Small machine builders and workshop automation shops need to turn a fast servo or stepper motor into a slow, strong drive for indexing tables, feeders and belt axes. We sell to them from a catalogue and want an inline planetary gear reducer, without a motor, that they can fit with hand tools. Changing the motor must not disturb the gears. It runs in any position, for life, without regreasing.

Most users fit motors of about 750 W; some fit slower, stronger ones with the same flange. Peak torque occurs at starts and emergency stops only.

We are a machine shop that cuts its own gears. We cannot grind tooth flanks and have no nitriding furnace.

| Need | Target or limit |
|---|---|
| Ratio | 5:1, one axis in and out |
| Output torque | 94.5 N m rated, 189 N m peak |
| Load at the middle of the output shaft | 1,020 N radial with 850 N axial, push or pull |
| Input speed | 3,500 rpm, 6,000 rpm at most |
| Life | 20,000 h at 100 rpm output, rated torque and shaft load |
| Backlash at the output | 12 arc minutes at most |
| Efficiency | 96 % |
| Surroundings | IP54 with the motor fitted, 0 to 40 °C |
| Room, all features included | 100 x 100 x 185 mm |
| Mass | 3.5 kg at most |
| Motor to be fitted | 80 mm square flange, pilot 70 x 3 mm, four M6 screws on a 90 mm circle, plain shaft 19 x 40 mm |
| Machine plate | 64 H7 bore, four M6 screws on a 76 mm circle |
| Driven hubs | 20 mm bore, 35 mm long, 6 mm keyway, M6 end screw |
| Volume | 3,000 a year |
| Factory cost | €140 at most |

---

## What the torque does inside

The input must take 94.5 / 5 / 0.96 = 19.7 N m, and 39.4 N m at the peak. The machine plate holds the front, so the front joint carries the full output torque: the ring gear's reaction and the motor's.

Rated torque at 3,500 rpm takes 7.2 kW at the input, and 4 % of that is 289 W of heat. A 750 W motor leaves only 30 W. I design for high torque at low speed or high speed at low torque, not both continuously.

## Five to one in a 90 mm body

With the ring fixed, the ratio is 1 + ring teeth / sun teeth. A sun of 18, planets of 27 and a ring of 72 give exactly 5. Three planets space evenly, since (18 + 72) / 3 is whole. Four do not: 90 / 4 = 22.5.

At module 0.9 the planets orbit at 20.25 mm. Each pin carries 94.5 / (3 x 0.02025) = 1,556 N, half of it from each mesh.

| Choice | Taken | Alternative | Why it loses |
|---|---|---|---|
| Tooth size | module 0.9, tooth roots at 66.6 mm | module 1.0, roots at 74 mm | with the same walls the body grows from 90 to about 97 mm, and gets heavier |
| Output bearings | one each side of the planets | two side by side in front | nearly twice the front bearing load |
| Ring gear | is the middle of the body | thin ring in an aluminium shell | one more piece, and one more joint to carry torque |
| Sun and hub | two pieces | one piece | the hob would run into the 23 mm nose, and the grip needs tough steel, not hard |
| Clamp | two screws | one screw | out of balance, with half the sure grip |

## Keeping the planets square

The side load acts 28.5 mm ahead of the front bearing's middle. With the second bearing 57.6 mm further back, that one takes 1,020 x 28.5 / 57.6 = 505 N and the front one 1,525 N. Two 15 mm bearings side by side would put 2,958 N on the front one. Ball bearing life falls with the cube of load, so it would last about a seventh as long. The planets would also overhang.

So the carrier is a cage in one piece with the shaft. An 8.5 mm and a 5 mm cheek, joined by three posts, hold both ends of each pin. The planets enter through 33 mm wide windows. Each runs on two needle cages on a 10 mm pin, with 0.2 mm of end float.

A push on the shaft goes through the front bearing to a circlip in the front housing. A pull goes through the tail bearing to a lip in the rear housing. A picked shim there sets 0.02 to 0.07 mm of end float.

In the keyed length, the largest circle that misses the keyway is 16.5 mm. On that circle alone the torsion is 16 x 94,500 / (π x 16.5³) = 107 MPa, or 214 at the peak. Toughened 42CrMo4 yields in shear near 375 MPa, but the keyway's notch, bending and fatigue are still to be worked out.

## Accuracy without ground flanks

Contact pressure sorts the steels. At the sun it is 190 x 2.49 x √(778 / (20 x 16.2) x 5/3) = 946 MPa, before the relief from shared teeth. That calls for case-hardened 16MnCr5 in sun and planets. The ring's hollow flanks halve it: the same sum with 24.3 mm and a factor of 0.625 gives 473 MPa. Toughened steel endures about 700 MPa, enough even if uneven sharing doubles the load, so the ring is broached with no quench afterwards, and needs neither nitriding nor grinding of its teeth.

The hardened gears are held on their pitch circles while the planets' bores and the sun's shank are ground. Distortion of the flanks remains, so sets are matched and run in.

Each tooth is 0.025 mm thin, which gives 0.05 mm a mesh. At the output that is 0.05 / 20.25 rad, or 8.5 arc minutes. The needles' 0.01 mm of play adds 1.7.

## Gripping a plain motor shaft

Four spring fingers on the hub close on the 19 mm shaft under a split ring. An M5 screw at 9.5 N m pulls with about 9.5 / (0.2 x 0.005) = 9,500 N. One screw pulling alone holds 0.12 x 9,500 x 0.019 = 22 N m, too little for the peak. Two hold 43 N m by the same sum, less what bends the fingers. Set opposite each other, they also balance at 6,000 rpm.

The sun's shank is 0.03 mm oversize in the hub. The fit presses with 210,000 x 0.03 / 13 x (1 − 13² / 23²) / 2 = 165 MPa over 11.5 mm, and at a friction of 0.10 holds 50 N m. Each 0.01 mm lost to tolerance or smoothing takes 17 of that, so the peak may lean on the hardened knurl. It locks at any angle; its hold is to be tested.

## Joints and sealing

Four M5 screws at 7 N m hold the front joint with about 7,000 N each. Friction gives 0.15 x 28,000 x 0.040 = 168 N m. That covers the rated torque; a 6 mm dowel takes the other 21 N m at the peak. That is 21 / 0.0395 = 532 N, or 9 MPa on its 10 mm in aluminium.

Contact seals in the bearings close both shafts, O-rings close both ends of the ring gear, and grease works in any position. Whether it lasts for life, the life run must show. The motor flange covers the adapter's screw holes. There are no cables or hoses.

## Pieces and how they are made

| Piece | Material | Process and what it asks |
|---|---|---|
| Front and rear housing | aluminium 6061-T6 | turned from bar, drilled; the rear one is anodised and has both bearing seats bored in one chucking |
| Motor adapter | aluminium 6061-T6 | turned, milled square, anodised |
| Ring gear | 42CrMo4 | turned from toughened tube, broached; spigot bores wider than the tooth roots |
| Output shaft | 42CrMo4 | forged, turned, milled; pin holes reamed in line, seats ground |
| Planet pins | 100Cr6 | turned, hardened, ground centreless |
| Planets, sun | 16MnCr5 | turned, hobbed, case-hardened; bores and shank ground |
| Input hub, clamp ring | 42CrMo4 | turned from toughened bar, slit; hub seat and bores ground together |

Bearings (6205, 6906, 16006), needle cages, washers, circlips, screws, dowels, O-rings and key are standard bought parts.

## Assembly and motor change

The planets, with cages and washers, go into the carrier and the pins are pressed in from behind. A support ring laps over the pins' ends. The shaft goes through the front bearing and gets its circlip. The ring gear slides over the planets, grease goes in, and the rear housing follows. Shim, tail bearing and its circlip go in from behind. Then come the hub with sun and bearing, the clamp and the adapter.

To fit a motor, the user takes out the side plug, slides the shaft in, bolts the flange on and tightens both clamp screws by turns, half a turn of the hub apart. The adapter has its own four M4 screws, so it comes off while the gear room stays shut.

## Check against the brief

| Target | Verdict |
|---|---|
| Ratio 5 | met: 1 + 72 / 18 |
| Torque 94.5 / 189 N m | to be tested. At the peak the sun's flanks see 946 x √2 = 1,338 MPa, for short loads only. The clamp's 43 N m tops 39.4 by under a tenth, on a guessed friction; if it slips, it needs thicker screws. The key sees 18,900 / (2.2 x 27) = 318 MPa; the strength this asks of key and hub, the shaft's fatigue at its keyway, and bending at the tooth roots, must be settled before release |
| Shaft load | to be tested, with the life run |
| Input speed | to be tested for heat at the contact seals |
| Life 20,000 h at 100 rpm | to be tested; estimates are 25,000 h for the tail bearing under pull and 30,000 h for the needles |
| Backlash 12 arc minutes | 10.2 by calculation; to be measured on every unit, because the flanks are not ground |
| Efficiency 96 % | to be tested |
| IP54, 0 to 40 °C | to be tested, with motor and plug fitted |
| Room | met: 90 x 90 x 164.5 mm with the key 10 mm out, 154.5 mm with it home |
| Mass 3.5 kg | estimated 3.1 kg, over my own budget of 2.8; to be weighed |
| Motor, plate and hub fits | met: 70, 64 and 20 mm fits, 90 and 76 mm bolt circles. Open: a 35 mm hub needs a 1 mm chamfer to clear the shaft's 0.8 mm fillet; users must be asked, or the fillet become an undercut |
| 3,000 a year, €140 | not costed yet, and has to be; unground flanks, a ring that needs no later hardening and is also the body, and standard bearings serve it |

Two weak spots remain. At full torque and 700 rpm output, needle life falls to a seventh, about 4,300 h. If users run so for long, which I have to ask, the needles must grow. The front bearing's 0.02 mm fit in aluminium is gone after 0.02 / (52 x 11.5e-6) = 33 K of warming. The side load stands still on that outer ring, so it has little reason to creep. The housing's warmth is to be measured; if the fit goes, the ring needs bonding.

design.py (build123d, millimetres) builds the pieces and their assembly, and ends with product, the parts list, where each made piece names the folder of its shop programs. Its other words: bodies: what moves as one, the first standing still; joins: how the copies of a body hold; joints: a tree, each at 0 in the pose drawn; holds_by: the pair that keeps a setting, or hand, or load; stops: copies that meet at the end of a range; couples: gears, screws, belts and cables; order: each copy with the way it comes from, and how far; show: about six seconds of the product at work; stands: false if it is held, hung or bolted down; mounted: what a wall, door or bench holds; comes_out: pulls right out; planet: wheels on a carrier; part_of: the larger machine; carries: the load of its use; yearly: how many are made in a year; spec: the ratings, loads, sizes and flows of such a product.

FILE: design.py
"""Inline planetary reducer: 90 mm frame, one stage, ratio 5, round output flange, keyed shaft.

Every made piece is built about its own z axis, which points from the output toward the motor.
A name that ends in _AT is a station on that axis, measured from the mounting face.
"""
import math

from build123d import *


# Edges, holes and fits
EDGE = 0.3  # broken edges, seams and the mouths of holes
LEAD = 0.5  # lead-in of seats, spigots and shaft ends
ROOT = 0.4  # radius in turned corners
SMALL_ROOT = 0.2  # under the corner of a slim bearing
PITCH = {4: 0.7, 5: 0.8, 6: 1, 10: 1.5}
DRILL_POINT = 118
SLIP = 0.03  # play of a spigot or of the hub's fingers, taken off the inner piece
PRESS = 0.03  # interference of the planet pins and the sun's shank

# Body
BODY_D = 90
FRONT_L = 25.5
RING_L = 36.5
REAR_L = 30
ADAPTER_L = 22.5
RING_AT = FRONT_L
REAR_AT = RING_AT + RING_L
ADAPTER_AT = REAR_AT + REAR_L
MOTOR_AT = ADAPTER_AT + ADAPTER_L
SIDES = (0, 90, 180, 270)
CORNERS = (45, 135, 225, 315)

# Output face: pilot 64 h7, four M6 on a 76 circle
PILOT_D = 64
PILOT_L = 3
MOUNT_CIRCLE = 76
MOUNT_M = 6
MOUNT_DEEP = 12

# Housing screws, ISO 4762 class 12.9, tightened to 7 N m
SCREW_M = 5
SCREW_CLEAR = 5.5
SCREW_HEADS = {4: (7, 3), 5: (8.5, 4)}  # diameter and key
FRONT_CIRCLE = 80
FRONT_SCREW_L = 30
NOTCH_W = 9.6
NOTCH_DEEP = 6.5
REAR_CIRCLE = 78
REAR_SCREW_L = 30
SINK_D = 9.5
REAR_SINK_DEEP = 11
THREAD_DEEP = 12.5

# The adapter comes off by its own screws (3.5 N m), and the gear room stays shut.
# Their counterbores lie toward the corners: outside the motor's recess, and under its flange
ADAPTER_SCREW_M = 4
ADAPTER_SCREW_L = 20
ADAPTER_SCREW_CLEAR = 4.5
ADAPTER_CIRCLE = 81
ADAPTER_ANGLES = (30, 120, 210, 300)
ADAPTER_SINK_D = 7.5
ADAPTER_SINK_DEEP = 13.5

# Spigots, O-rings 66 x 1 and dowels at the joints; the front dowel bears the rated torque without friction
SPIGOT_D = 68
FRONT_SPIGOT_L = 4
REAR_SPIGOT_L = 5
ORING_BORE = 66
ORING_CORD = 1
ORING_GROOVE_D = 66.4
ORING_GROOVE_W = 1.3
ORING_LAND = 1.4  # from the joint face to the groove
DOWEL_D = 6
DOWEL_L = 16
DOWEL_CIRCLE = 79
FRONT_DOWEL_ANGLE = 67.5
REAR_DOWEL_ANGLE = 112.5
ADAPTER_DOWEL_ANGLE = 270
DOWEL_IN = 10  # pressed length
DOWEL_DRILL = 5.8
DOWEL_SPARE = 1  # reamed beyond the pin, and drilled beyond that
DOWEL_TIGHT = (DOWEL_D - 0.02, DOWEL_IN + DOWEL_SPARE)  # diameter and depth
DOWEL_EASY = (DOWEL_D + 0.03, DOWEL_L - DOWEL_IN + DOWEL_SPARE)

# Sealed ball bearings, ISO 15: 6205 at the front, 6906 behind the carrier, 16006 on the input hub; behind the first one's face
FRONT_BEARING = dict(bore=25, outer=52, width=15, corner=1, inner_land=33.6, outer_land=43.6, seal_d=45, seal_t=1.2, ball=7.9, balls=9)
TAIL_BEARING = dict(bore=30, outer=47, width=9, corner=0.3, inner_land=35.2, outer_land=41.8, seal_d=42.8, seal_t=0.9, ball=4.8, balls=14)
INPUT_BEARING = dict(bore=30, outer=55, width=9, corner=0.3, inner_land=38.5, outer_land=46.5, seal_d=48, seal_t=0.9, ball=5.5, balls=13)
SEAL_SUNK = 0.3
SEAT_OVER = 0.01  # k5
FRONT_SEAT_D = FRONT_BEARING["bore"] + SEAT_OVER
TAIL_SEAT_D = TAIL_BEARING["bore"] + SEAT_OVER
INPUT_SEAT_D = INPUT_BEARING["bore"] + SEAT_OVER
FRONT_BORE = FRONT_BEARING["outer"] - 0.02  # N7, since aluminium outgrows the rings when warm
TAIL_BORE = TAIL_BEARING["outer"] - 0.02  # N7
INPUT_BORE = INPUT_BEARING["outer"] - 0.01  # K7: when warm, the input bearing floats with the motor's shaft
RELIEF_W = 2  # grinding relief at a shoulder
RELIEF_DEEP = 0.2
FRONT_BEARING_AT = -1.5
SHOULDER_AT = FRONT_BEARING_AT + FRONT_BEARING["width"]

# Circlips DIN 471 and DIN 472: thickness, groove, its width, lug height, back width, plier hole, gap
SHAFT_CLIP = dict(t=1.2, groove=23.9, slot=1.3, lug=4.4, back=3, hole=2, gap=4.2)
SEAT_CLIP = dict(t=1.5, groove=28.6, slot=1.6, lug=5, back=3.5, hole=2, gap=4.2)
CLAMP_CLIP = dict(t=1.2, groove=21, slot=1.3, lug=4.2, back=2.8, hole=2, gap=3.6)
BORE_CLIP = dict(t=2, groove=55, slot=2.15, lug=6.7, back=4.7, hole=2.5, gap=7.6)
INPUT_BORE_CLIP = dict(t=2, groove=58, slot=2.15, lug=6.8, back=5, hole=2.5, gap=7.6)
SEAT_CLIP_EDGE = 2.1  # full shaft beyond the groove
CLAMP_CLIP_EDGE = 1.5
FRONT_CLIP_TURN = -67
FRONT_GROOVE_AT = SHOULDER_AT + BORE_CLIP["t"] - BORE_CLIP["slot"]

# Spur gears
MODULE = 0.9
PRESSURE_ANGLE = 20
SUN_TEETH = 18
PLANET_TEETH = 27
RING_TEETH = SUN_TEETH + 2 * PLANET_TEETH
RATIO = 1 + RING_TEETH / SUN_TEETH
THINNING = 0.025  # of each tooth: 0.05 of backlash a mesh; with the needles' play, 10 arc minutes at the output
SHIFT = 0.25  # outward on the sun, inward on planets and ring: it eases the sun's flanks
SHIFT_GAIN = 2 * SHIFT * MODULE * math.tan(math.radians(PRESSURE_ANGLE))  # of a tooth's thickness
TOOTH_FILLET = 0.3 * MODULE
ORBIT_R = MODULE * (SUN_TEETH + PLANET_TEETH) / 2
PLANET_ANGLES = (60, 180, 300)
SUN_TIP_D = MODULE * (SUN_TEETH + 2 + 2 * SHIFT)
PLANET_TIP_D = MODULE * (PLANET_TEETH + 2 - 2 * SHIFT)
TOOTH_DEEP = 2.25 * MODULE
RING_TIP_D = 63  # shortened to clear the planets' root fillets
RING_ROOT_D = MODULE * (RING_TEETH + 2.5 - 2 * SHIFT)
RING_FACE_W = 21
PLANET_W = 20
SUN_W = 22
MESH_AT = 40.5  # the middle of all teeth
RING_FACE_AT = MESH_AT - RING_FACE_W / 2
PLANET_AT = MESH_AT - PLANET_W / 2
SUN_AT = MESH_AT - SUN_W / 2

# Output shaft: 20 h7, keyway 6 P9 and key DIN 6885, end thread DIN 332 D M6
SHAFT_D = 20
SHAFT_OUT = 40
SHAFT_L = 35
SHAFT_FILLET = 0.8
END_M = 6
END_DEEP = 12
CENTRE_D = 7.2
KEY_W = 6
KEY_L = 30
KEYWAY_DEEP = 3.5
KEYWAY_L = 32
KEY_SLID = 12  # the key stands partly out of its open keyway until the hub goes on
KEY_AT = KEYWAY_L - KEY_L - KEY_SLID - SHAFT_OUT
OUTPUT_TURN = 12

# Each planet runs on two needle cages K10x14x10, between hardened washers
PIN_D = 10
PIN_L = 33
PIN_LEAD = 1.2  # long, at 14 degrees
NEEDLE_D = 2
NEEDLES = 12
CAGE_W = PLANET_W / 2
PLANET_BORE = PIN_D + 2 * NEEDLE_D + 0.01  # G6
PLANET_FLOAT = 0.2
WASHER_D = 16
WASHER_T = 0.5

# Carrier: a cage in one piece with the shaft. Two cheeks, joined by three posts, hold each pin at both ends
SHOULDER_D = 31
CARRIER_D = 59
FRONT_CHEEK_T = 8.5
REAR_CHEEK_T = 5
WINDOW_W = 33
WINDOW_L = PLANET_W + 2 * WASHER_T + PLANET_FLOAT
WINDOW_R = 5.5
WINDOW_FLOOR = 5  # from the axis: the three windows meet
CARRIER_BORE = 24
CARRIER_RECESS_DEEP = 1.5  # clears the sun's end
PIN_HOLE_D = PIN_D - PRESS
PIN_DRILL = 9.8
PIN_SUNK = 7  # in the front cheek, where the pin stops on the hole's floor
PIN_UNREAMED = 0.5
VENT_D = 6  # lets the air out, and a drift in
WINDOW_AT = MESH_AT - WINDOW_L / 2
CARRIER_AT = WINDOW_AT - FRONT_CHEEK_T
PIN_AT = WINDOW_AT - PIN_SUNK
TAIL_AT = WINDOW_AT + WINDOW_L + REAR_CHEEK_T

# The carrier's tail runs in the rear housing, so the planets lie between the two output bearings.
# The front bearing takes a push on the shaft, the tail bearing a pull
SPACER_D = 35  # the support ring laps over the pins' ends and shuts them in
SPACER_T = 3
SHIM_BORE = 37  # DIN 988, picked to leave the shaft 0.02 to 0.07 of end float
SHIM_D = TAIL_BEARING["outer"] - 0.15
SHIM_T = 0.3
TAIL_BEARING_AT = TAIL_AT + SPACER_T
SHIM_AT = TAIL_BEARING_AT - SHIM_T
TAIL_CLIP_AT = TAIL_BEARING_AT + TAIL_BEARING["width"]
TAIL_END_AT = TAIL_CLIP_AT + SEAT_CLIP["slot"] + SEAT_CLIP_EDGE

# Sun and input hub; the bore is 19 F7, for a 19 x 40 motor shaft
SHANK_BORE = 13
SHANK_D = SHANK_BORE + PRESS
SHANK_L = 20
KNURL_L = 4  # hardened straight knurl, DIN 82 RAA 0.8: it cuts into the hub at any angle, once the ground end has centred the sun
KNURL_DEEP = 0.2
HUB_AT = SUN_AT + SUN_W
NOSE_D = 23  # reaches through the carrier's tail, so that the sun's press fit lies ahead of the bearing seat
NOSE_L = 21
COLLAR_D = 35
COLLAR_L = 1.5
INPUT_BEARING_AT = HUB_AT + NOSE_L + COLLAR_L
INPUT_CLIP_AT = INPUT_BEARING_AT + INPUT_BEARING["width"]
NECK_AT = INPUT_CLIP_AT + SEAT_CLIP["slot"] + SEAT_CLIP_EDGE
NECK_D = 24
MOTOR_BORE = 19.03
MOTOR_BORE_DEEP = 42  # from the motor face
SLIT_W = 1.5
SLIT_L = 21.5  # the fingers bend over the neck's length

# Clamp; its screws are tightened by turns to 9.5 N m
CLAMP_D = 40
CLAMP_BORE = 22
FINGER_D = CLAMP_BORE - SLIP
CLAMP_W = 12
CLAMP_HINGE = 2
CLAMP_SCREW_L = 16
CLAMP_SCREW_R = 15
CLAMP_SEAT = 6  # from the split to the screw's head
CLAMP_SINK_D = 9
ACCESS_AT = 100
CLAMP_AT = ACCESS_AT - CLAMP_W / 2
CLAMP_CLIP_AT = CLAMP_AT + CLAMP_W  # a circlip keeps the slack ring in line with the access hole
HUB_L = CLAMP_CLIP_AT + CLAMP_CLIP["slot"] + CLAMP_CLIP_EDGE - HUB_AT

# Inside the housings
CARRIER_ROOM_D = 62
CARRIER_ROOM_AT = 20
LIP_D = 43  # the tail bearing's stop
SHIM_RELIEF_D = TAIL_BEARING["outer"] + 2 * RELIEF_DEEP
INPUT_SEAT_L = 16  # from the bearing's shoulder
REAR_MOUTH_D = 56
ADAPTER_SPIGOT_L = 2.5

# Motor adapter: recess 70 H7, four M6 on a 90 circle (80 mm servo flange)
FLANGE_W = 90
FLANGE_CORNER_D = 118
FLANGE_EDGE = 0.8
COVE_R = 1.5
ADAPTER_BORE = 60
RECESS_D = 70
RECESS_DEEP = 8
MOTOR_CIRCLE = 90
PLUG_M = 10  # a set screw, flush in the access hole
PLUG_L = 10
PLUG_KEY = 5
ACCESS_D = PLUG_M - PITCH[PLUG_M]
PRY_W = 8  # notch to lever the motor off
PRY_L = 11  # it reaches 6 under the motor's flange
PRY_DEEP = 3
PRY_OFFSET = 23

STANDING = (Align.CENTER, Align.CENTER, Align.MIN)
HANGING = (Align.CENTER, Align.CENTER, Align.MAX)


def polar(radius, degrees):
    return radius * math.cos(math.radians(degrees)), radius * math.sin(math.radians(degrees))


def drill_point(d):
    return d / 2 / math.tan(math.radians(DRILL_POINT / 2))


def half_section(*corners):
    """The half section of a turned piece. A corner is (diameter, z), (diameter, z, chamfer) or (diameter, z, 0, radius)."""
    with BuildSketch(Plane.XZ) as section:
        with BuildLine():
            Polyline([(d / 2, z) for d, z, *_ in corners], close=True)
        make_face()
        for d, z, *edge in corners:
            corner = section.vertices().sort_by_distance((d / 2, z))[0]
            if len(edge) == 1:
                chamfer(corner, edge[0])
            elif edge:
                fillet(corner, edge[1])
    return section.sketch


def square_groove(land_d, floor_d, z, width):
    """The corners of a square groove, met while z rises."""
    return [(land_d, z), (floor_d, z), (floor_d, z + width), (land_d, z + width)]


def on_front(circle, angles, z=0):
    """Places for holes in a face that looks toward the output."""
    return Locations(*[Location((*polar(circle / 2, a), z), (180, 0, 0)) for a in angles])


def on_back(circle, angles, z):
    """Places for holes in a face that looks toward the motor."""
    return Locations(*[(*polar(circle / 2, a), z) for a in angles])


def tapped_hole(d, deep):
    """A blind thread, drilled three pitches deeper."""
    core, drilled = d - PITCH[d], deep + 3 * PITCH[d]
    with BuildPart() as hole:
        revolve(half_section((0, 0), (d + 2 * EDGE, 0), (d, -EDGE), (d, -deep), (core, -deep), (core, -drilled), (0, -drilled - drill_point(core))), Axis.Z)
    return hole.part


def dowel_hole(d, deep):
    """A blind reamed hole, drilled smaller and deeper."""
    core, drilled = DOWEL_DRILL, deep + DOWEL_SPARE
    with BuildPart() as hole:
        revolve(half_section((0, 0), (d + 2 * EDGE, 0), (d, -EDGE), (d, -deep), (core, -deep), (core, -drilled), (0, -drilled - drill_point(core))), Axis.Z)
    return hole.part


def base_radius(teeth):
    return MODULE * teeth / 2 * math.cos(math.radians(PRESSURE_ANGLE))


def half_tooth(teeth, radius, thinning):
    """Half the angle that an involute tooth takes up at this radius."""
    alpha = math.radians(PRESSURE_ANGLE)
    roll = math.acos(min(1, base_radius(teeth) / radius))
    return math.degrees((math.pi / 2 - thinning / MODULE) / teeth + math.tan(alpha) - alpha - math.tan(roll) + roll)


def gear_outline(teeth, tip_d, thinning):
    """Involute teeth with round roots, one of them on +x."""
    root, tip = tip_d / 2 - TOOTH_DEEP, tip_d / 2
    start, base = root + TOOTH_FILLET, base_radius(teeth)
    flank = [(r, half_tooth(teeth, r, thinning)) for r in (start, *(base + (tip - base) * (k / 4) ** 1.5 for k in range(5)))]
    foot = flank[0][1] + math.degrees(TOOTH_FILLET / root)
    pitch = 360 / teeth
    with BuildSketch() as outline:
        with BuildLine():
            for middle in (k * pitch for k in range(teeth)):
                for side in (-1, 1):
                    Spline([polar(r, middle + side * a) for r, a in flank])
                    TangentArc(polar(root, middle + side * foot), polar(start, middle + side * flank[0][1]), tangent=polar(1, middle + side * (foot - 90)))
                ThreePointArc(polar(tip, middle - flank[-1][1]), polar(tip, middle), polar(tip, middle + flank[-1][1]))
                ThreePointArc(polar(root, middle + foot), polar(root, middle + pitch / 2), polar(root, middle + pitch - foot))
        make_face()
    return outline.sketch


def ring_space():
    """One side of a tooth space of the ring gear, outward, as (radius, angle): the involute flank and the fillet at its root."""
    base, start, centre = base_radius(RING_TEETH), RING_TIP_D / 2 - EDGE, RING_ROOT_D / 2 - TOOTH_FILLET
    end = math.hypot(base, math.sqrt(centre**2 - base**2) + TOOTH_FILLET)
    flank = [(r, half_tooth(RING_TEETH, r, SHIFT_GAIN - THINNING)) for r in (start + (end - start) * k / 4 for k in range(5))]
    foot = half_tooth(RING_TEETH, centre, SHIFT_GAIN - THINNING) - math.degrees(TOOTH_FILLET / base)
    sweep = math.degrees(math.acos((end**2 - centre**2 - TOOTH_FILLET**2) / (2 * centre * TOOTH_FILLET)))
    arc = [polar(TOOTH_FILLET, sweep * k / 4) for k in (4, 3, 2, 1, 0)]
    return flank, [(math.hypot(centre + x, y), foot + math.degrees(math.atan2(y, centre + x))) for x, y in arc]


def ring_outline():
    """The room inside the ring gear, with one tooth space on +x."""
    flank, root = ring_space()
    (inner, mouth), (outer, foot), pitch = flank[0], root[-1], 360 / RING_TEETH
    with BuildSketch() as outline:
        with BuildLine():
            for middle in (k * pitch for k in range(RING_TEETH)):
                for side in (-1, 1):
                    Spline([polar(r, middle + side * a) for r, a in flank])
                    ThreePointArc([polar(r, middle + side * a) for r, a in root[::2]])
                ThreePointArc(polar(outer, middle - foot), polar(outer, middle), polar(outer, middle + foot))
                ThreePointArc(polar(inner, middle + mouth), polar(inner, middle + pitch / 2), polar(inner, middle + pitch - mouth))
        make_face()
    return outline.sketch


def make_front_housing():
    spigot, end = SPIGOT_D - SLIP, FRONT_L + FRONT_SPIGOT_L
    with BuildPart() as housing:
        revolve(half_section(
            (FRONT_BORE, -PILOT_L, EDGE), (PILOT_D, -PILOT_L, EDGE), (PILOT_D, 0, 0, ROOT), (BODY_D, 0, EDGE), (BODY_D, FRONT_L, EDGE),
            (spigot, FRONT_L, 0, ROOT), *square_groove(spigot, ORING_GROOVE_D, FRONT_L + ORING_LAND, ORING_GROOVE_W), (spigot, end, LEAD),
            (CARRIER_ROOM_D, end, EDGE), (CARRIER_ROOM_D, CARRIER_ROOM_AT, 0, ROOT), (FRONT_BORE, CARRIER_ROOM_AT, EDGE),
            *square_groove(FRONT_BORE, BORE_CLIP["groove"], FRONT_GROOVE_AT, BORE_CLIP["slot"])[::-1]), Axis.Z)
        with BuildSketch():  # notches for the screw heads, open to the rim
            with PolarLocations(BODY_D / 2, len(SIDES)):
                SlotCenterToCenter(BODY_D - FRONT_CIRCLE, NOTCH_W)
        extrude(amount=NOTCH_DEEP, mode=Mode.SUBTRACT)
        with on_front(FRONT_CIRCLE, SIDES):
            Hole(SCREW_CLEAR / 2)
        with on_front(MOUNT_CIRCLE, CORNERS):
            add(tapped_hole(MOUNT_M, MOUNT_DEEP), mode=Mode.SUBTRACT)
        with on_back(DOWEL_CIRCLE, [FRONT_DOWEL_ANGLE], FRONT_L):
            add(dowel_hole(*DOWEL_TIGHT), mode=Mode.SUBTRACT)
    return housing.part


def make_ring_gear():
    front = RING_FACE_AT - RING_AT
    back = front + RING_FACE_W
    with BuildPart() as ring:
        revolve(half_section(
            (SPIGOT_D, 0, LEAD), (BODY_D, 0, EDGE), (BODY_D, RING_L, EDGE), (SPIGOT_D, RING_L, LEAD),
            (SPIGOT_D, back, 0, ROOT), (RING_TIP_D, back), (RING_TIP_D, front), (SPIGOT_D, front, 0, ROOT)), Axis.Z)
        extrude(ring_outline(), RING_L, dir=(0, 0, 1), mode=Mode.SUBTRACT)
        with on_front(FRONT_CIRCLE, SIDES):
            add(tapped_hole(SCREW_M, THREAD_DEEP), mode=Mode.SUBTRACT)
        with on_back(REAR_CIRCLE, CORNERS, RING_L):
            add(tapped_hole(SCREW_M, THREAD_DEEP), mode=Mode.SUBTRACT)
        with on_front(DOWEL_CIRCLE, [FRONT_DOWEL_ANGLE]):
            add(dowel_hole(*DOWEL_EASY), mode=Mode.SUBTRACT)
        with on_back(DOWEL_CIRCLE, [REAR_DOWEL_ANGLE], RING_L):
            add(dowel_hole(*DOWEL_EASY), mode=Mode.SUBTRACT)
    return ring.part


def make_rear_housing():
    spigot, pilot, end = SPIGOT_D - SLIP, ADAPTER_BORE - SLIP, REAR_L + ADAPTER_SPIGOT_L
    lip, stop, clip = (at - REAR_AT for at in (SHIM_AT, INPUT_BEARING_AT, INPUT_CLIP_AT))
    with BuildPart() as housing:
        revolve(half_section(
            (LIP_D, -REAR_SPIGOT_L), (spigot, -REAR_SPIGOT_L, LEAD),
            *square_groove(spigot, ORING_GROOVE_D, -ORING_LAND - ORING_GROOVE_W, ORING_GROOVE_W), (spigot, 0, 0, ROOT),
            (BODY_D, 0, EDGE), (BODY_D, REAR_L, EDGE), (pilot, REAR_L, 0, ROOT), (pilot, end, LEAD), (REAR_MOUTH_D, end, EDGE),
            (REAR_MOUTH_D, stop + INPUT_SEAT_L + (REAR_MOUTH_D - INPUT_BORE) / 2), (INPUT_BORE, stop + INPUT_SEAT_L),
            *square_groove(INPUT_BORE, INPUT_BORE_CLIP["groove"], clip, INPUT_BORE_CLIP["slot"])[::-1], (INPUT_BORE, stop, 0, SMALL_ROOT),
            (TAIL_BORE, stop, LEAD), *square_groove(TAIL_BORE, SHIM_RELIEF_D, lip, INPUT_BORE_CLIP["slot"])[:0:-1], (LIP_D, lip, EDGE)), Axis.Z)
        with on_back(REAR_CIRCLE, CORNERS, REAR_L):
            CounterBoreHole(SCREW_CLEAR / 2, SINK_D / 2, REAR_SINK_DEEP)
        with on_back(ADAPTER_CIRCLE, ADAPTER_ANGLES, REAR_L):
            add(tapped_hole(ADAPTER_SCREW_M, THREAD_DEEP), mode=Mode.SUBTRACT)
        with on_front(DOWEL_CIRCLE, [REAR_DOWEL_ANGLE]):
            add(dowel_hole(*DOWEL_TIGHT), mode=Mode.SUBTRACT)
        with on_back(DOWEL_CIRCLE, [ADAPTER_DOWEL_ANGLE], REAR_L):
            add(dowel_hole(*DOWEL_TIGHT), mode=Mode.SUBTRACT)
    return housing.part


def make_motor_adapter():
    floor, neck = ADAPTER_L - RECESS_DEEP, BODY_D - 2 * EDGE
    with BuildPart() as adapter:
        revolve(half_section(
            (ADAPTER_BORE, 0, LEAD), (FLANGE_CORNER_D, 0), (FLANGE_CORNER_D, ADAPTER_L, FLANGE_EDGE),
            (RECESS_D, ADAPTER_L, LEAD), (RECESS_D, floor, 0, ROOT), (ADAPTER_BORE, floor, EDGE)), Axis.Z)
        revolve(half_section(  # the corners stand back from the body and blend into it with a cove
            (neck, -COVE_R), (neck, COVE_R, 0, COVE_R), (FLANGE_CORNER_D - 2 * FLANGE_EDGE, COVE_R),
            (FLANGE_CORNER_D + 2 * FLANGE_EDGE, COVE_R + 2 * FLANGE_EDGE), (FLANGE_CORNER_D + 2 * FLANGE_EDGE, -COVE_R)), Axis.Z, mode=Mode.SUBTRACT)
        Box(FLANGE_W, FLANGE_W, ADAPTER_L, align=STANDING, mode=Mode.INTERSECT)
        with on_back(ADAPTER_CIRCLE, ADAPTER_ANGLES, ADAPTER_L):
            CounterBoreHole(ADAPTER_SCREW_CLEAR / 2, ADAPTER_SINK_D / 2, ADAPTER_SINK_DEEP)
        with on_back(MOTOR_CIRCLE, CORNERS, ADAPTER_L):
            add(tapped_hole(MOUNT_M, MOUNT_DEEP), mode=Mode.SUBTRACT)
        with on_front(DOWEL_CIRCLE, [ADAPTER_DOWEL_ANGLE]):
            add(dowel_hole(*DOWEL_EASY), mode=Mode.SUBTRACT)
        with Locations(Location((-FLANGE_W / 2, CLAMP_SCREW_R, ACCESS_AT - ADAPTER_AT), (0, -90, 0))):  # the key's way to the clamp screws
            add(tapped_hole(PLUG_M, THREAD_DEEP), mode=Mode.SUBTRACT)
            Hole(ACCESS_D / 2, FLANGE_W / 2)
        with BuildSketch(Plane.XY.offset(ADAPTER_L)):
            with Locations((-FLANGE_W / 2, PRY_OFFSET)):
                SlotOverall(2 * PRY_L, PRY_W)
        extrude(amount=-PRY_DEEP, mode=Mode.SUBTRACT)
    return adapter.part


def make_output_shaft():
    shoulder, front, window, floor, back, tail_clip, end = (SHAFT_OUT + at for at in (SHOULDER_AT, CARRIER_AT, WINDOW_AT, PIN_AT, TAIL_AT, TAIL_CLIP_AT, TAIL_END_AT))
    clip, recess = SHAFT_OUT + FRONT_BEARING_AT - SHAFT_CLIP["slot"], window - CARRIER_RECESS_DEEP
    core, drilled = END_M - PITCH[END_M], END_DEEP + 3 * PITCH[END_M]
    cone = (CENTRE_D - END_M) / 2 / math.tan(math.radians(30))
    with BuildPart() as shaft:
        revolve(half_section(
            (0, drilled + drill_point(core)), (core, drilled), (core, END_DEEP), (END_M, END_DEEP), (END_M, cone), (CENTRE_D, 0),
            (SHAFT_D, 0, LEAD), (SHAFT_D, SHAFT_L, 0, SHAFT_FILLET), (FRONT_SEAT_D, SHAFT_L, EDGE),
            *square_groove(FRONT_SEAT_D, SHAFT_CLIP["groove"], clip, SHAFT_CLIP["slot"]),
            *square_groove(FRONT_SEAT_D, FRONT_BEARING["bore"] - 2 * RELIEF_DEEP, shoulder - RELIEF_W, RELIEF_W)[:3],
            (SHOULDER_D, shoulder), (SHOULDER_D, front, 0, SHAFT_FILLET), (CARRIER_D, front, LEAD), (CARRIER_D, back, LEAD),
            *square_groove(TAIL_SEAT_D, TAIL_BEARING["bore"] - 2 * RELIEF_DEEP, back, RELIEF_W)[1:],
            *square_groove(TAIL_SEAT_D, SEAT_CLIP["groove"], tail_clip, SEAT_CLIP["slot"]), (TAIL_SEAT_D, end, LEAD),
            (CARRIER_BORE, end, LEAD), (CARRIER_BORE, recess, 0, ROOT), (0, recess)), Axis.Z)  # it is ground between the end thread's centre and this bore's mouth
        with BuildSketch(Plane.YZ.offset(KEYWAY_DEEP - SHAFT_D / 2)):  # keyway, open at the shaft's end
            SlotOverall(2 * KEYWAY_L, KEY_W, rotation=90)
        extrude(amount=-KEYWAY_DEEP, mode=Mode.SUBTRACT)
        with BuildSketch(*[Plane.YZ.rotated((0, 0, a)).offset(WINDOW_FLOOR) for a in PLANET_ANGLES]):  # the planets go in through these windows
            with Locations((0, window + WINDOW_L / 2)):
                RectangleRounded(WINDOW_W, WINDOW_L, WINDOW_R)
        extrude(amount=CARRIER_D / 2, mode=Mode.SUBTRACT)
        with on_back(2 * ORBIT_R, PLANET_ANGLES, back):  # the tail leaves a countersink no room: the pins bring the lead-in
            CounterBoreHole(VENT_D / 2, PIN_DRILL / 2, back - floor, back - front)
            Hole(PIN_HOLE_D / 2, back - floor - PIN_UNREAMED)
    return shaft.part


def make_planet_pin():
    with BuildPart() as pin:
        revolve(half_section((0, 0), (PIN_D - 2 * EDGE, 0), (PIN_D, PIN_LEAD), (PIN_D, PIN_L, EDGE), (0, PIN_L)), Axis.Z)
    return pin.part


def make_planet_gear():
    with BuildPart() as gear:
        extrude(gear_outline(PLANET_TEETH, PLANET_TIP_D, THINNING + SHIFT_GAIN), PLANET_W, dir=(0, 0, 1))
        revolve(half_section(  # chamfered tooth ends, and the bore that is the needles' raceway
            (PLANET_BORE, 0, EDGE), (PLANET_TIP_D + 2 * EDGE, 0, EDGE + LEAD),
            (PLANET_TIP_D + 2 * EDGE, PLANET_W, EDGE + LEAD), (PLANET_BORE, PLANET_W, EDGE)), Axis.Z, mode=Mode.INTERSECT)
    return gear.part


def make_sun_gear():
    relief = SHANK_BORE - 2 * RELIEF_DEEP
    with BuildPart() as gear:
        extrude(gear_outline(SUN_TEETH, SUN_TIP_D, THINNING - SHIFT_GAIN), SUN_W, dir=(0, 0, 1))
        revolve(half_section((0, 0), (SUN_TIP_D + 2 * EDGE, 0, EDGE + LEAD), (SUN_TIP_D + 2 * EDGE, SUN_W), (0, SUN_W)), Axis.Z, mode=Mode.INTERSECT)
        revolve(half_section(  # the knurl lies between two grooves, which take its chips; it is drawn as a plain band
            (0, SUN_W), *square_groove(SHANK_D, relief, SUN_W, RELIEF_W)[1:], *square_groove(SHANK_D, relief, SUN_W + RELIEF_W + KNURL_L, RELIEF_W),
            (SHANK_D, SUN_W + SHANK_L, LEAD), (0, SUN_W + SHANK_L)), Axis.Z)
    return gear.part


def make_input_hub():
    seat, clip, neck, clamp, clamp_clip = (at - HUB_AT for at in (INPUT_BEARING_AT, INPUT_CLIP_AT, NECK_AT, CLAMP_AT, CLAMP_CLIP_AT))
    floor = MOTOR_AT - MOTOR_BORE_DEEP - HUB_AT
    with BuildPart() as hub:
        revolve(half_section(
            (SHANK_BORE, 0, EDGE), (NOSE_D, 0, LEAD), (NOSE_D, NOSE_L, 0, ROOT), (COLLAR_D, NOSE_L, EDGE), (COLLAR_D, seat),
            *square_groove(INPUT_SEAT_D, INPUT_BEARING["bore"] - 2 * RELIEF_DEEP, seat, RELIEF_W)[1:],
            *square_groove(INPUT_SEAT_D, SEAT_CLIP["groove"], clip, SEAT_CLIP["slot"]), (INPUT_SEAT_D, neck, LEAD),
            (NECK_D, neck, 0, ROOT), (NECK_D, clamp), (FINGER_D, clamp, 0, ROOT),
            *square_groove(FINGER_D, CLAMP_CLIP["groove"], clamp_clip, CLAMP_CLIP["slot"]), (FINGER_D, HUB_L, EDGE),
            (MOTOR_BORE, HUB_L, LEAD), (MOTOR_BORE, floor, 0, ROOT), (SHANK_BORE, floor)), Axis.Z)
        with BuildSketch(Plane.XY.offset(HUB_L)):  # four fingers grip the motor's shaft
            Rectangle(COLLAR_D, SLIT_W)
            Rectangle(SLIT_W, COLLAR_D)
        extrude(amount=-SLIT_L, mode=Mode.SUBTRACT)
    return hub.part


def make_clamp_ring():
    with BuildPart() as ring:
        revolve(half_section((CLAMP_BORE, 0, LEAD), (CLAMP_D, 0, EDGE), (CLAMP_D, CLAMP_W, EDGE), (CLAMP_BORE, CLAMP_W, LEAD)), Axis.Z)
        with PolarLocations(0, 2):  # two opposed screws keep it in balance
            with Locations(Location((-CLAMP_D / 2, CLAMP_SCREW_R, CLAMP_W / 2), (0, -90, 0))):
                CounterBoreHole(SCREW_CLEAR / 2, CLAMP_SINK_D / 2, CLAMP_D / 2 - CLAMP_SEAT, CLAMP_D / 2)
                Hole(SCREW_M / 2, CLAMP_D)
        with BuildSketch():  # the slit leaves a hinge at the rim, outside one of the screws
            with Locations((0, CLAMP_HINGE)):
                Rectangle(SLIT_W, CLAMP_D)
        extrude(amount=CLAMP_W, mode=Mode.SUBTRACT)
    return ring.part


def raceway(bore, outer, width, ball):
    with BuildPart() as track:
        with Locations((0, 0, width / 2)):
            Torus((bore + outer) / 4, ball / 2 + 0.01)
    return track.part


def outer_ring(bore, outer, width, corner, outer_land, seal_d, seal_t, ball, **_):
    rebate = SEAL_SUNK + seal_t
    with BuildPart() as ring:
        revolve(half_section(
            (seal_d, 0), (outer, 0, 0, corner), (outer, width, 0, corner), (seal_d, width),
            *square_groove(seal_d, outer_land, rebate, width - 2 * rebate)[::-1]), Axis.Z)
        add(raceway(bore, outer, width, ball), mode=Mode.SUBTRACT)
    return ring.part


def inner_ring(bore, outer, width, corner, inner_land, ball, **_):
    with BuildPart() as ring:
        revolve(half_section((bore, 0, 0, corner), (inner_land, 0), (inner_land, width), (bore, width, 0, corner)), Axis.Z)
        add(raceway(bore, outer, width, ball), mode=Mode.SUBTRACT)
    return ring.part


def ball_row(bore, outer, width, ball, balls, **_):
    middle = (bore + outer) / 4
    with BuildPart() as row:
        with Locations((0, 0, width / 2)):
            Cylinder(middle + ball / 6, ball / 6)  # the cage
            Cylinder(middle - ball / 6, ball / 6, mode=Mode.SUBTRACT)
            with PolarLocations(middle, balls):
                Sphere(ball / 2)
    return row.part


def seal(inner_land, seal_d, seal_t, **_):
    with BuildPart() as disc:
        Cylinder(seal_d / 2, seal_t, align=STANDING)
        Hole(inner_land / 2 + 0.02)
    return disc.part


def make_bearing_outer_ring():
    return outer_ring(**FRONT_BEARING)


def make_bearing_inner_ring():
    return inner_ring(**FRONT_BEARING)


def make_bearing_balls():
    return ball_row(**FRONT_BEARING)


def make_bearing_seal():
    return seal(**FRONT_BEARING)


def make_tail_bearing_outer_ring():
    return outer_ring(**TAIL_BEARING)


def make_tail_bearing_inner_ring():
    return inner_ring(**TAIL_BEARING)


def make_tail_bearing_balls():
    return ball_row(**TAIL_BEARING)


def make_tail_bearing_seal():
    return seal(**TAIL_BEARING)


def make_input_bearing_outer_ring():
    return outer_ring(**INPUT_BEARING)


def make_input_bearing_inner_ring():
    return inner_ring(**INPUT_BEARING)


def make_input_bearing_balls():
    return ball_row(**INPUT_BEARING)


def make_input_bearing_seal():
    return seal(**INPUT_BEARING)


def make_needle_cage():
    middle = (PLANET_BORE + PIN_D) / 4
    with BuildPart() as cage:
        with Locations((0, 0, CAGE_W / 2)):
            Cylinder(middle + NEEDLE_D / 4, CAGE_W)
            Hole(middle - NEEDLE_D / 4)
            with PolarLocations(middle, NEEDLES):
                Cylinder(NEEDLE_D / 2, CAGE_W - 1.5 * NEEDLE_D)
    return cage.part


def shim_ring(bore, outer, thickness):
    with BuildPart() as ring:
        Cylinder(outer / 2, thickness, align=STANDING)
        Hole(bore / 2 + 0.03)
    return ring.part


def make_thrust_washer():
    return shim_ring(PIN_D, WASHER_D, WASHER_T)


def make_support_ring():
    return shim_ring(TAIL_BEARING["bore"], SPACER_D, SPACER_T)


def make_shim():
    return shim_ring(SHIM_BORE, SHIM_D, SHIM_T)


def external_circlip(t, groove, slot, lug, back, hole, gap):
    inner, across = groove / 2, gap / 2 + hole
    with BuildPart() as ring:
        with BuildSketch() as flat:
            with Locations((0, 0.2 * back)):
                Circle(inner + 0.8 * back)  # off centre: the ring thins toward its lugs
            with Locations((-across, -0.6 * inner), (across, -0.6 * inner)):
                Rectangle(2 * hole, inner + lug, align=(Align.CENTER, Align.MAX))
            Circle(inner + lug, mode=Mode.INTERSECT)
            Circle(inner, mode=Mode.SUBTRACT)
            Rectangle(gap, inner + 2 * lug, align=(Align.CENTER, Align.MAX), mode=Mode.SUBTRACT)
            fillet(flat.vertices(), 0.15 * back)
            down = math.sqrt((inner + lug - hole) ** 2 - across**2)
            with Locations((-across, -down), (across, -down)):
                Circle(hole / 2, mode=Mode.SUBTRACT)
        extrude(amount=t)
    return ring.part


def internal_circlip(t, groove, slot, lug, back, hole, gap):
    outer = groove / 2
    reach, across = outer - lug + hole, gap / 2 + hole
    turn = math.asin(across / reach)
    with BuildPart() as ring:
        with BuildSketch() as flat:
            Circle(outer + back)
            with Locations((0, -0.2 * back)):
                Circle(outer - 0.8 * back, mode=Mode.SUBTRACT)
            with Locations(Rot(0, 0, math.degrees(turn))):
                with Locations((-gap / 4, -outer)):
                    Rectangle(2 * hole + gap / 2, 2 * lug)
            mirror(about=Plane.YZ)
            Circle(outer, mode=Mode.INTERSECT)
            Rectangle(gap, 2 * outer, align=(Align.CENTER, Align.MAX), mode=Mode.SUBTRACT)
            fillet(flat.vertices(), 0.2 * back)
            with Locations(*[(side * across, -reach * math.cos(turn)) for side in (-1, 1)]):
                Circle(hole / 2, mode=Mode.SUBTRACT)
        extrude(amount=t)
    return ring.part


def make_shaft_circlip():
    return external_circlip(**SHAFT_CLIP)


def make_seat_circlip():
    return external_circlip(**SEAT_CLIP)


def make_clamp_circlip():
    return external_circlip(**CLAMP_CLIP)


def make_bore_circlip():
    return internal_circlip(**BORE_CLIP)


def make_input_bore_circlip():
    return internal_circlip(**INPUT_BORE_CLIP)


def socket_screw(d, length):
    head, key = SCREW_HEADS[d]
    with BuildPart() as screw:
        revolve(half_section((0, -length), (d, -length, 0.1 * d), (d, 0), (head, 0), (head, d, 0.1 * d), (0, d)), Axis.Z)
        with BuildSketch(Plane.XY.offset(d)):
            RegularPolygon(key / 2, 6, major_radius=False, rotation=30)
        extrude(amount=-0.55 * d, mode=Mode.SUBTRACT)
    return screw.part


def make_front_screw():
    return socket_screw(SCREW_M, FRONT_SCREW_L)


def make_rear_screw():
    return socket_screw(SCREW_M, REAR_SCREW_L)


def make_adapter_screw():
    return socket_screw(ADAPTER_SCREW_M, ADAPTER_SCREW_L)


def make_clamp_screw():
    return socket_screw(SCREW_M, CLAMP_SCREW_L)


def make_dowel():
    with BuildPart() as pin:
        revolve(half_section((0, 0), (DOWEL_D, 0, EDGE), (DOWEL_D, DOWEL_L, 0, EDGE), (0, DOWEL_L)), Axis.Z)
    return pin.part


def make_o_ring():
    with BuildPart() as ring:
        Torus((ORING_BORE + ORING_CORD) / 2, ORING_CORD / 2)
    return ring.part


def make_key():
    with BuildPart() as key:
        with BuildSketch(Plane.YZ):
            SlotOverall(2 * KEY_L, KEY_W, rotation=90)
        extrude(amount=-KEY_W)
        split(bisect_by=Plane.XY)  # one square end
        chamfer(key.faces().filter_by(Axis.X).edges(), EDGE)
    return key.part


def make_access_plug():
    with BuildPart() as plug:
        revolve(half_section((0, -PLUG_L), (PLUG_M, -PLUG_L, LEAD), (PLUG_M, 0, LEAD), (0, 0)), Axis.Z)
        with BuildSketch():
            RegularPolygon(PLUG_KEY / 2, 6, major_radius=False)
        extrude(amount=-0.4 * PLUG_L, mode=Mode.SUBTRACT)
    return plug.part


AXIS_HEIGHT = BODY_D / 2
MAIN_AXIS = Location((0, 0, AXIS_HEIGHT), (-90, 0, 0))
FLIP = Rot(180, 0, 0)
INPUT_TURN = OUTPUT_TURN * RATIO % (360 / SUN_TEETH)
PLANET_TURN = -OUTPUT_TURN * RING_TEETH / PLANET_TEETH


def station(at, turn=0, radius=0):
    """A place along the main axis, turned about it and set off from it."""
    return MAIN_AXIS * Rot(0, 0, turn) * Pos(radius, 0, at)


def on_pins(at):
    return [station(at, OUTPUT_TURN + a, ORBIT_R) for a in PLANET_ANGLES]


def seal_places(at, width, seal_t, **_):
    return [station(at + z) for z in (SEAL_SUNK, width - SEAL_SUNK - seal_t)]

if __name__ == "__main__":
    front_seal, tail_seal, input_seal = make_bearing_seal(), make_tail_bearing_seal(), make_input_bearing_seal()
    pin, planet, cage, washer, seat_clip = make_planet_pin(), make_planet_gear(), make_needle_cage(), make_thrust_washer(), make_seat_circlip()
    front_screw, rear_screw, adapter_screw, clamp_screw = make_front_screw(), make_rear_screw(), make_adapter_screw(), make_clamp_screw()
    dowel, o_ring = make_dowel(), make_o_ring()
    o_ring_off = ORING_LAND + ORING_GROOVE_W / 2
    assembly = Compound(children=[
        station(0) * make_front_housing(),  # Front housing-1
        station(RING_AT) * make_ring_gear(),  # Ring gear-1
        station(REAR_AT) * make_rear_housing(),  # Rear housing-1
        station(ADAPTER_AT) * make_motor_adapter(),  # Motor adapter-1
        *[station(NOTCH_DEEP, a, FRONT_CIRCLE / 2) * FLIP * Rot(0, 0, a) * front_screw for a in SIDES],  # Front screw
        *[station(ADAPTER_AT - REAR_SINK_DEEP, a, REAR_CIRCLE / 2) * rear_screw for a in CORNERS],  # Rear screw
        *[station(MOTOR_AT - ADAPTER_SINK_DEEP, a, ADAPTER_CIRCLE / 2) * adapter_screw for a in ADAPTER_ANGLES],  # Adapter screw
        station(RING_AT - DOWEL_IN, FRONT_DOWEL_ANGLE, DOWEL_CIRCLE / 2) * dowel,  # Dowel-1
        station(REAR_AT + DOWEL_IN, REAR_DOWEL_ANGLE, DOWEL_CIRCLE / 2) * FLIP * dowel,  # Dowel-2
        station(ADAPTER_AT - DOWEL_IN, ADAPTER_DOWEL_ANGLE, DOWEL_CIRCLE / 2) * dowel,  # Dowel-3
        *[station(at) * o_ring for at in (RING_AT + o_ring_off, REAR_AT - o_ring_off)],  # O-ring
        station(ACCESS_AT) * Location((-FLANGE_W / 2, CLAMP_SCREW_R, 0), (0, -90, 0)) * make_access_plug(),  # Access plug-1
        station(FRONT_BEARING_AT) * make_bearing_outer_ring(),  # Bearing outer ring-1
        station(FRONT_BEARING_AT) * make_bearing_inner_ring(),  # Bearing inner ring-1
        station(FRONT_BEARING_AT) * make_bearing_balls(),  # Bearing balls-1
        *[place * front_seal for place in seal_places(FRONT_BEARING_AT, **FRONT_BEARING)],  # Bearing seal
        station(TAIL_BEARING_AT) * make_tail_bearing_outer_ring(),  # Tail bearing outer ring-1
        station(TAIL_BEARING_AT) * make_tail_bearing_inner_ring(),  # Tail bearing inner ring-1
        station(TAIL_BEARING_AT) * make_tail_bearing_balls(),  # Tail bearing balls-1
        *[place * tail_seal for place in seal_places(TAIL_BEARING_AT, **TAIL_BEARING)],  # Tail bearing seal
        station(INPUT_BEARING_AT) * make_input_bearing_outer_ring(),  # Input bearing outer ring-1
        station(INPUT_BEARING_AT) * make_input_bearing_inner_ring(),  # Input bearing inner ring-1
        station(INPUT_BEARING_AT) * make_input_bearing_balls(),  # Input bearing balls-1
        *[place * input_seal for place in seal_places(INPUT_BEARING_AT, **INPUT_BEARING)],  # Input bearing seal
        station(SHOULDER_AT) * make_bore_circlip(),  # Bore circlip-1
        station(INPUT_CLIP_AT) * make_input_bore_circlip(),  # Input bore circlip-1
        station(-SHAFT_OUT, OUTPUT_TURN) * make_output_shaft(),  # Output shaft-1
        station(KEY_AT, OUTPUT_TURN, KEYWAY_DEEP - SHAFT_D / 2) * make_key(),  # Key-1
        station(TAIL_AT) * make_support_ring(),  # Support ring-1
        station(SHIM_AT) * make_shim(),  # Shim-1
        station(FRONT_BEARING_AT - SHAFT_CLIP["t"], FRONT_CLIP_TURN) * make_shaft_circlip(),  # Shaft circlip-1
        *[station(at) * seat_clip for at in (TAIL_CLIP_AT, INPUT_CLIP_AT)],  # Seat circlip
        *[place * pin for place in on_pins(PIN_AT)],  # Planet pin
        *[place * washer for place in on_pins(WINDOW_AT) + on_pins(WINDOW_AT + WINDOW_L - WASHER_T)],  # Thrust washer
        *[place * cage for place in on_pins(PLANET_AT) + on_pins(PLANET_AT + CAGE_W)],  # Needle cage
        *[place * Rot(0, 0, PLANET_TURN) * planet for place in on_pins(PLANET_AT)],  # Planet gear
        station(SUN_AT, INPUT_TURN) * make_sun_gear(),  # Sun gear-1
        station(HUB_AT, INPUT_TURN) * make_input_hub(),  # Input hub-1
        station(CLAMP_CLIP_AT, INPUT_TURN) * make_clamp_circlip(),  # Clamp circlip-1
        station(CLAMP_AT, INPUT_TURN) * make_clamp_ring(),  # Clamp ring-1
        *[station(ACCESS_AT, INPUT_TURN + a) * Location((-CLAMP_SEAT, CLAMP_SCREW_R, 0), (0, -90, 0)) * clamp_screw for a in (0, 180)],  # Clamp screw
    ])


def copies(name, *numbers):
    return [f"{name}-{n}" for n in numbers]


def bearing(name):
    return [f"{name} outer ring-1", f"{name} inner ring-1", f"{name} balls-1", *copies(f"{name} seal", 1, 2)]


def bearing_pieces(name, size, outer, inner, balls, seals):
    """The parts of one bought bearing, with their grams."""
    bought = f"deep groove ball bearing {size}"
    steel = {"bought": bought, "material": "bearing steel 100Cr6", "finish": "bright steel"}
    return {f"{name} outer ring": {**steel, "grams": outer}, f"{name} inner ring": {**steel, "grams": inner}, f"{name} balls": {**steel, "grams": balls},
            f"{name} seal": {"bought": bought, "material": "rubber NBR", "finish": "#7a5548 rubber", "grams": seals}}


def from_front(*names, travel=60):
    return {"put": list(names), "from": [0, -1, 0], "travel": travel}


def from_back(*names, travel=60):
    return {"put": list(names), "from": [0, 1, 0], "travel": travel}


def through_window(n, *names):
    x, down = polar(1, OUTPUT_TURN + PLANET_ANGLES[n - 1])
    return {"put": list(names), "from": [x, 0, -down], "travel": 30}


PLANETS = (1, 2, 3)
FOUR = (1, 2, 3, 4)
RATED_TORQUE = 94.5  # N m at the output; twice that at the peak
EFFICIENCY = 0.96
RADIAL_LOAD = 1020  # N, at mid-shaft and 100 rpm
AXIAL_LOAD = 850  # N
ALONG = [0, 1, 0]
MID_SHAFT = [0, SHAFT_L / 2 - SHAFT_OUT, AXIS_HEIGHT]

# It is sold without a motor, so it has no drive, brake, encoder, board or cable of its own.
product = {
    "name": "Planetary reducer, 90 mm frame, ratio 5",
    "yearly": 3000,
    "part_of": "servo axis",
    "pieces": {
        "Front housing": {"folder": "front_housing", "material": "aluminium 6061-T6", "finish": "aluminium"},
        "Ring gear": {"folder": "ring_gear", "material": "alloy steel 42CrMo4", "finish": "#34363c oxide"},
        "Rear housing": {"folder": "rear_housing", "material": "aluminium 6061-T6", "finish": "#34363c anodised"},
        "Motor adapter": {"folder": "motor_adapter", "material": "aluminium 6061-T6", "finish": "#34363c anodised"},
        "Output shaft": {"folder": "output_shaft", "material": "alloy steel 42CrMo4", "finish": "bright steel"},
        "Planet pin": {"folder": "planet_pin", "material": "bearing steel 100Cr6", "finish": "ground steel"},
        "Planet gear": {"folder": "planet_gear", "material": "case-hardening steel 16MnCr5", "finish": "steel"},
        "Sun gear": {"folder": "sun_gear", "material": "case-hardening steel 16MnCr5", "finish": "steel"},
        "Input hub": {"folder": "input_hub", "material": "alloy steel 42CrMo4", "finish": "bright steel"},
        "Clamp ring": {"folder": "clamp_ring", "material": "alloy steel 42CrMo4", "finish": "blackened steel"},
        **bearing_pieces("Bearing", "6205-2RS C3, 25 x 52 x 15", 62, 39, 21, 3),
        **bearing_pieces("Tail bearing", "6906-2RS C3, 30 x 47 x 9", 21, 16, 8, 1),
        **bearing_pieces("Input bearing", "16006-2RS C3, 30 x 55 x 9", 42, 29, 11, 1.5),
        "Needle cage": {"bought": "needle roller bearing cage K10x14x10", "material": "bearing steel 100Cr6", "finish": "bright steel", "grams": 3.2},
        "Thrust washer": {"bought": "hardened thrust washer 10 x 16 x 0.5", "material": "hardened steel", "finish": "steel", "grams": 0.5},
        "Support ring": {"bought": "inner ring spacer 30 x 35 x 3, steel", "material": "hardened steel", "finish": "steel", "grams": 6},
        "Shim": {"bought": "shim ring 37 x 47 x 0.3, steel, DIN 988", "material": "steel strip, cold rolled", "finish": "steel", "grams": 1.5},
        "Shaft circlip": {"bought": "shaft circlip DIN 471 25 x 1.2, groove 23.9 x 1.3", "material": "spring steel", "finish": "blackened spring steel", "grams": 1.8},
        "Seat circlip": {"bought": "shaft circlip DIN 471 30 x 1.5, groove 28.6 x 1.6", "material": "spring steel", "finish": "blackened spring steel", "grams": 3.2},
        "Clamp circlip": {"bought": "shaft circlip DIN 471 22 x 1.2, groove 21 x 1.3", "material": "spring steel", "finish": "blackened spring steel", "grams": 1.5},
        "Bore circlip": {"bought": "bore circlip DIN 472 52 x 2, groove 55 x 2.15", "material": "spring steel", "finish": "blackened spring steel", "grams": 8.8},
        "Input bore circlip": {"bought": "bore circlip DIN 472 55 x 2, groove 58 x 2.15", "material": "spring steel", "finish": "blackened spring steel", "grams": 10.5},
        "Front screw": {"bought": f"ISO4762 M{SCREW_M}x{FRONT_SCREW_L}", "finish": "blackened steel"},
        "Rear screw": {"bought": f"ISO4762 M{SCREW_M}x{REAR_SCREW_L}", "finish": "blackened steel"},
        "Adapter screw": {"bought": f"ISO4762 M{ADAPTER_SCREW_M}x{ADAPTER_SCREW_L}", "finish": "blackened steel"},
        # The clamp screws and the plug have a nylon patch, DIN 267-28, that locks them and seals the plug
        "Clamp screw": {"bought": f"ISO4762 M{SCREW_M}x{CLAMP_SCREW_L}", "finish": "blackened steel"},
        "Access plug": {"bought": f"ISO4026 M{PLUG_M}x{PLUG_L}", "finish": "blackened steel"},
        "Dowel": {"bought": "hardened dowel pin 6 m6 x 16, steel, ISO 8734", "material": "hardened steel, 60 HRC", "finish": "ground steel", "grams": 3.5},
        "O-ring": {"bought": f"ORING {ORING_BORE}x{ORING_CORD}", "material": "rubber NBR"},
        "Key": {"bought": "parallel key DIN6885 AB 6 x 6 x 30, steel C45", "material": "steel C45", "finish": "steel", "grams": 8.2},
    },
    "bodies": {
        "housing": ["Front housing-1"],
        "output": ["Output shaft-1", "Support ring-1", "Shaft circlip-1", "Seat circlip-1", "Bearing inner ring-1", "Tail bearing inner ring-1",
                   *copies("Planet pin", *PLANETS), *copies("Thrust washer", *range(1, 7))],
        "input": ["Input hub-1", "Sun gear-1", "Input bearing inner ring-1", "Seat circlip-2", "Clamp ring-1", "Clamp circlip-1", *copies("Clamp screw", 1, 2)],
        **{f"planet {n}": [f"Planet gear-{n}", *copies("Needle cage", n, n + 3)] for n in PLANETS},
        "key": ["Key-1"],
    },
    "joins": [
        ["Bearing outer ring-1", "Front housing-1", "press"],
        ["Bearing inner ring-1", "Output shaft-1", "press"],
        ["Tail bearing outer ring-1", "Rear housing-1", "press"],
        ["Tail bearing inner ring-1", "Output shaft-1", "press"],
        ["Input bearing outer ring-1", "Rear housing-1", "press"],
        ["Input bearing inner ring-1", "Input hub-1", "press"],
        *[[f"Planet pin-{n}", "Output shaft-1", "press"] for n in PLANETS],
        ["Shaft circlip-1", "Output shaft-1", "snap"],
        ["Seat circlip-1", "Output shaft-1", "snap"],
        ["Seat circlip-2", "Input hub-1", "snap"],
        ["Clamp circlip-1", "Input hub-1", "snap"],
        ["Bore circlip-1", "Front housing-1", "snap"],
        ["Input bore circlip-1", "Rear housing-1", "snap"],
        ["Sun gear-1", "Input hub-1", "press"],  # the press fit centres and seals it, and the knurl locks it
        ["Dowel-1", "Front housing-1", "press"],
        ["Dowel-2", "Rear housing-1", "press"],
        ["Dowel-3", "Rear housing-1", "press"],
        ["Clamp ring-1", "Input hub-1", "clamp"],  # it grips once a motor's shaft is in the hub
        # The glue is medium thread locker, which a key undoes
        *[[screw, "Ring gear-1", "glue"] for screw in copies("Front screw", *FOUR) + copies("Rear screw", *FOUR)],
        *[[screw, "Rear housing-1", "glue"] for screw in copies("Adapter screw", *FOUR)],
    ],
    "joints": [
        {"name": "input", "type": "hinge", "on": "housing", "moves": "input", "at": [0, INPUT_BEARING_AT + INPUT_BEARING["width"] / 2, AXIS_HEIGHT], "axis": ALONG},
        {"name": "output", "type": "hinge", "on": "housing", "moves": "output", "at": [0, FRONT_BEARING_AT + FRONT_BEARING["width"] / 2, AXIS_HEIGHT], "axis": ALONG},
        *[{"name": f"planet {n}", "type": "hinge", "on": "output", "moves": f"planet {n}", "at": list(place.position), "axis": ALONG}
          for n, place in zip(PLANETS, on_pins(MESH_AT))],
        # The key sticks in its P9 keyway, about 0.01 tight; both are drawn at the nominal width
        {"name": "key", "type": "slide", "on": "output", "moves": "key", "at": list(station(-SHAFT_OUT, OUTPUT_TURN, -SHAFT_D / 2).position), "axis": ALONG,
         "range": [KEY_SLID - KEYWAY_L, KEY_SLID], "comes_out": True, "holds_by": ["Key-1", "Output shaft-1"]},
    ],
    "stops": [{"joint": "key", "at": KEY_SLID, "between": ["Key-1", "Output shaft-1"]}],
    "couples": [
        {"follows": "output", "drive": "input", "ratio": 1 / RATIO, "between": ["Planet gear-1", "Sun gear-1"], "planet": True},
        *[{"follows": f"planet {n}", "drive": "output", "ratio": -RING_TEETH / PLANET_TEETH, "between": [f"Planet gear-{n}", "Ring gear-1"], "planet": True} for n in PLANETS],
    ],
    "order": [
        *[{"group": f"planet {n}", "steps": [
            {"put": [f"Planet gear-{n}"]},
            from_front(f"Needle cage-{n}", travel=15),
            from_back(f"Needle cage-{n + 3}", travel=15)]} for n in PLANETS],
        {"group": "carrier", "steps": [
            {"put": ["Output shaft-1"]},
            *[through_window(n, name) for n in PLANETS for name in (f"Thrust washer-{n}", f"@planet {n}", f"Thrust washer-{n + 3}")],
            from_back(*copies("Planet pin", *PLANETS), travel=55),  # each follows a pointed slave pin, which lines up washers and planet
            from_back("Support ring-1", travel=20)]},
        {"group": "input shaft", "steps": [
            {"put": ["Input hub-1"]},
            from_front("Sun gear-1", travel=25),
            from_back(*bearing("Input bearing"), travel=45),
            from_back("Seat circlip-2", travel=30)]},
        {"group": "rear housing", "steps": [
            {"put": ["Rear housing-1"]},
            from_front("Dowel-2", travel=20),
            from_back("Dowel-3", travel=20),
            from_front("O-ring-2", travel=25)]},
        {"put": ["Front housing-1"]},
        from_back("Dowel-1", travel=20),
        from_back("Bore circlip-1", travel=25),
        from_front(*bearing("Bearing"), travel=25),
        from_back("O-ring-1", travel=15),
        from_back("@carrier", travel=80),
        from_front("Shaft circlip-1", travel=45),
        from_back("Ring gear-1", travel=50),
        from_front(*copies("Front screw", *FOUR), travel=45),
        from_back("@rear housing", travel=35),  # 25 g of synthetic grease go in first, for life; the grease is no piece
        from_back(*copies("Rear screw", *FOUR), travel=50),
        from_back("Shim-1", travel=45),
        from_back(*bearing("Tail bearing"), travel=45),  # a flat sleeve presses both rings, while the shaft's end is supported
        from_back("Seat circlip-1", travel=35),
        from_back("@input shaft", travel=75),
        from_back("Input bore circlip-1", travel=35),
        from_back("Clamp ring-1", travel=20),
        from_back("Clamp circlip-1", travel=10),
        {"put": ["Clamp screw-1"], "from": [-1, 0, 0], "travel": 30},
        {"put": ["Clamp screw-2"], "from": [1, 0, 0], "travel": 30},
        from_back("Motor adapter-1", travel=25),
        from_back(*copies("Adapter screw", *FOUR), travel=40),
        {"put": ["Access plug-1"], "from": [-1, 0, 0], "travel": 15},
        from_front("Key-1", travel=30),
    ],
    "show": [
        {"move": {"key": KEY_SLID}, "seconds": 1},
        {"move": {"input": 360 * RATIO}, "seconds": 4, "steady": True},
        {"move": {"input": 180 * RATIO}, "seconds": 2},
    ],
    "stands": False,
    "mounted": ["Front housing-1"],
    "carries": [{"on": ["Output shaft-1"], "newtons": RADIAL_LOAD}],
    "spec": {
        "grams": 2800,
        "size": [FLANGE_W, MOTOR_AT - KEY_AT, FLANGE_W],
        "ip": 54,
        "mates": [["Front housing-1", f"PCD {MOUNT_CIRCLE}"], ["Motor adapter-1", f"PCD {MOTOR_CIRCLE}"], ["Output shaft-1", f"M{END_M}"]],
        # The motor is the user's: "rated" is the torque that the input is rated to take from it
        "work": [{"drive": "input", "by": "motor", "out": "output", "travel": 360 / RATIO, "newtons": 1000 * RATED_TORQUE, "rated": round(1000 * RATED_TORQUE / RATIO / EFFICIENCY)}],
        "loads": [
            {"joint": "output", "newton_metres": RATED_TORQUE},
            {"on": "Output shaft-1", "newtons": RADIAL_LOAD, "way": [0, 0, -1], "at": MID_SHAFT},
            {"on": "Output shaft-1", "newtons": AXIAL_LOAD, "way": ALONG, "at": MID_SHAFT}],
    },
}
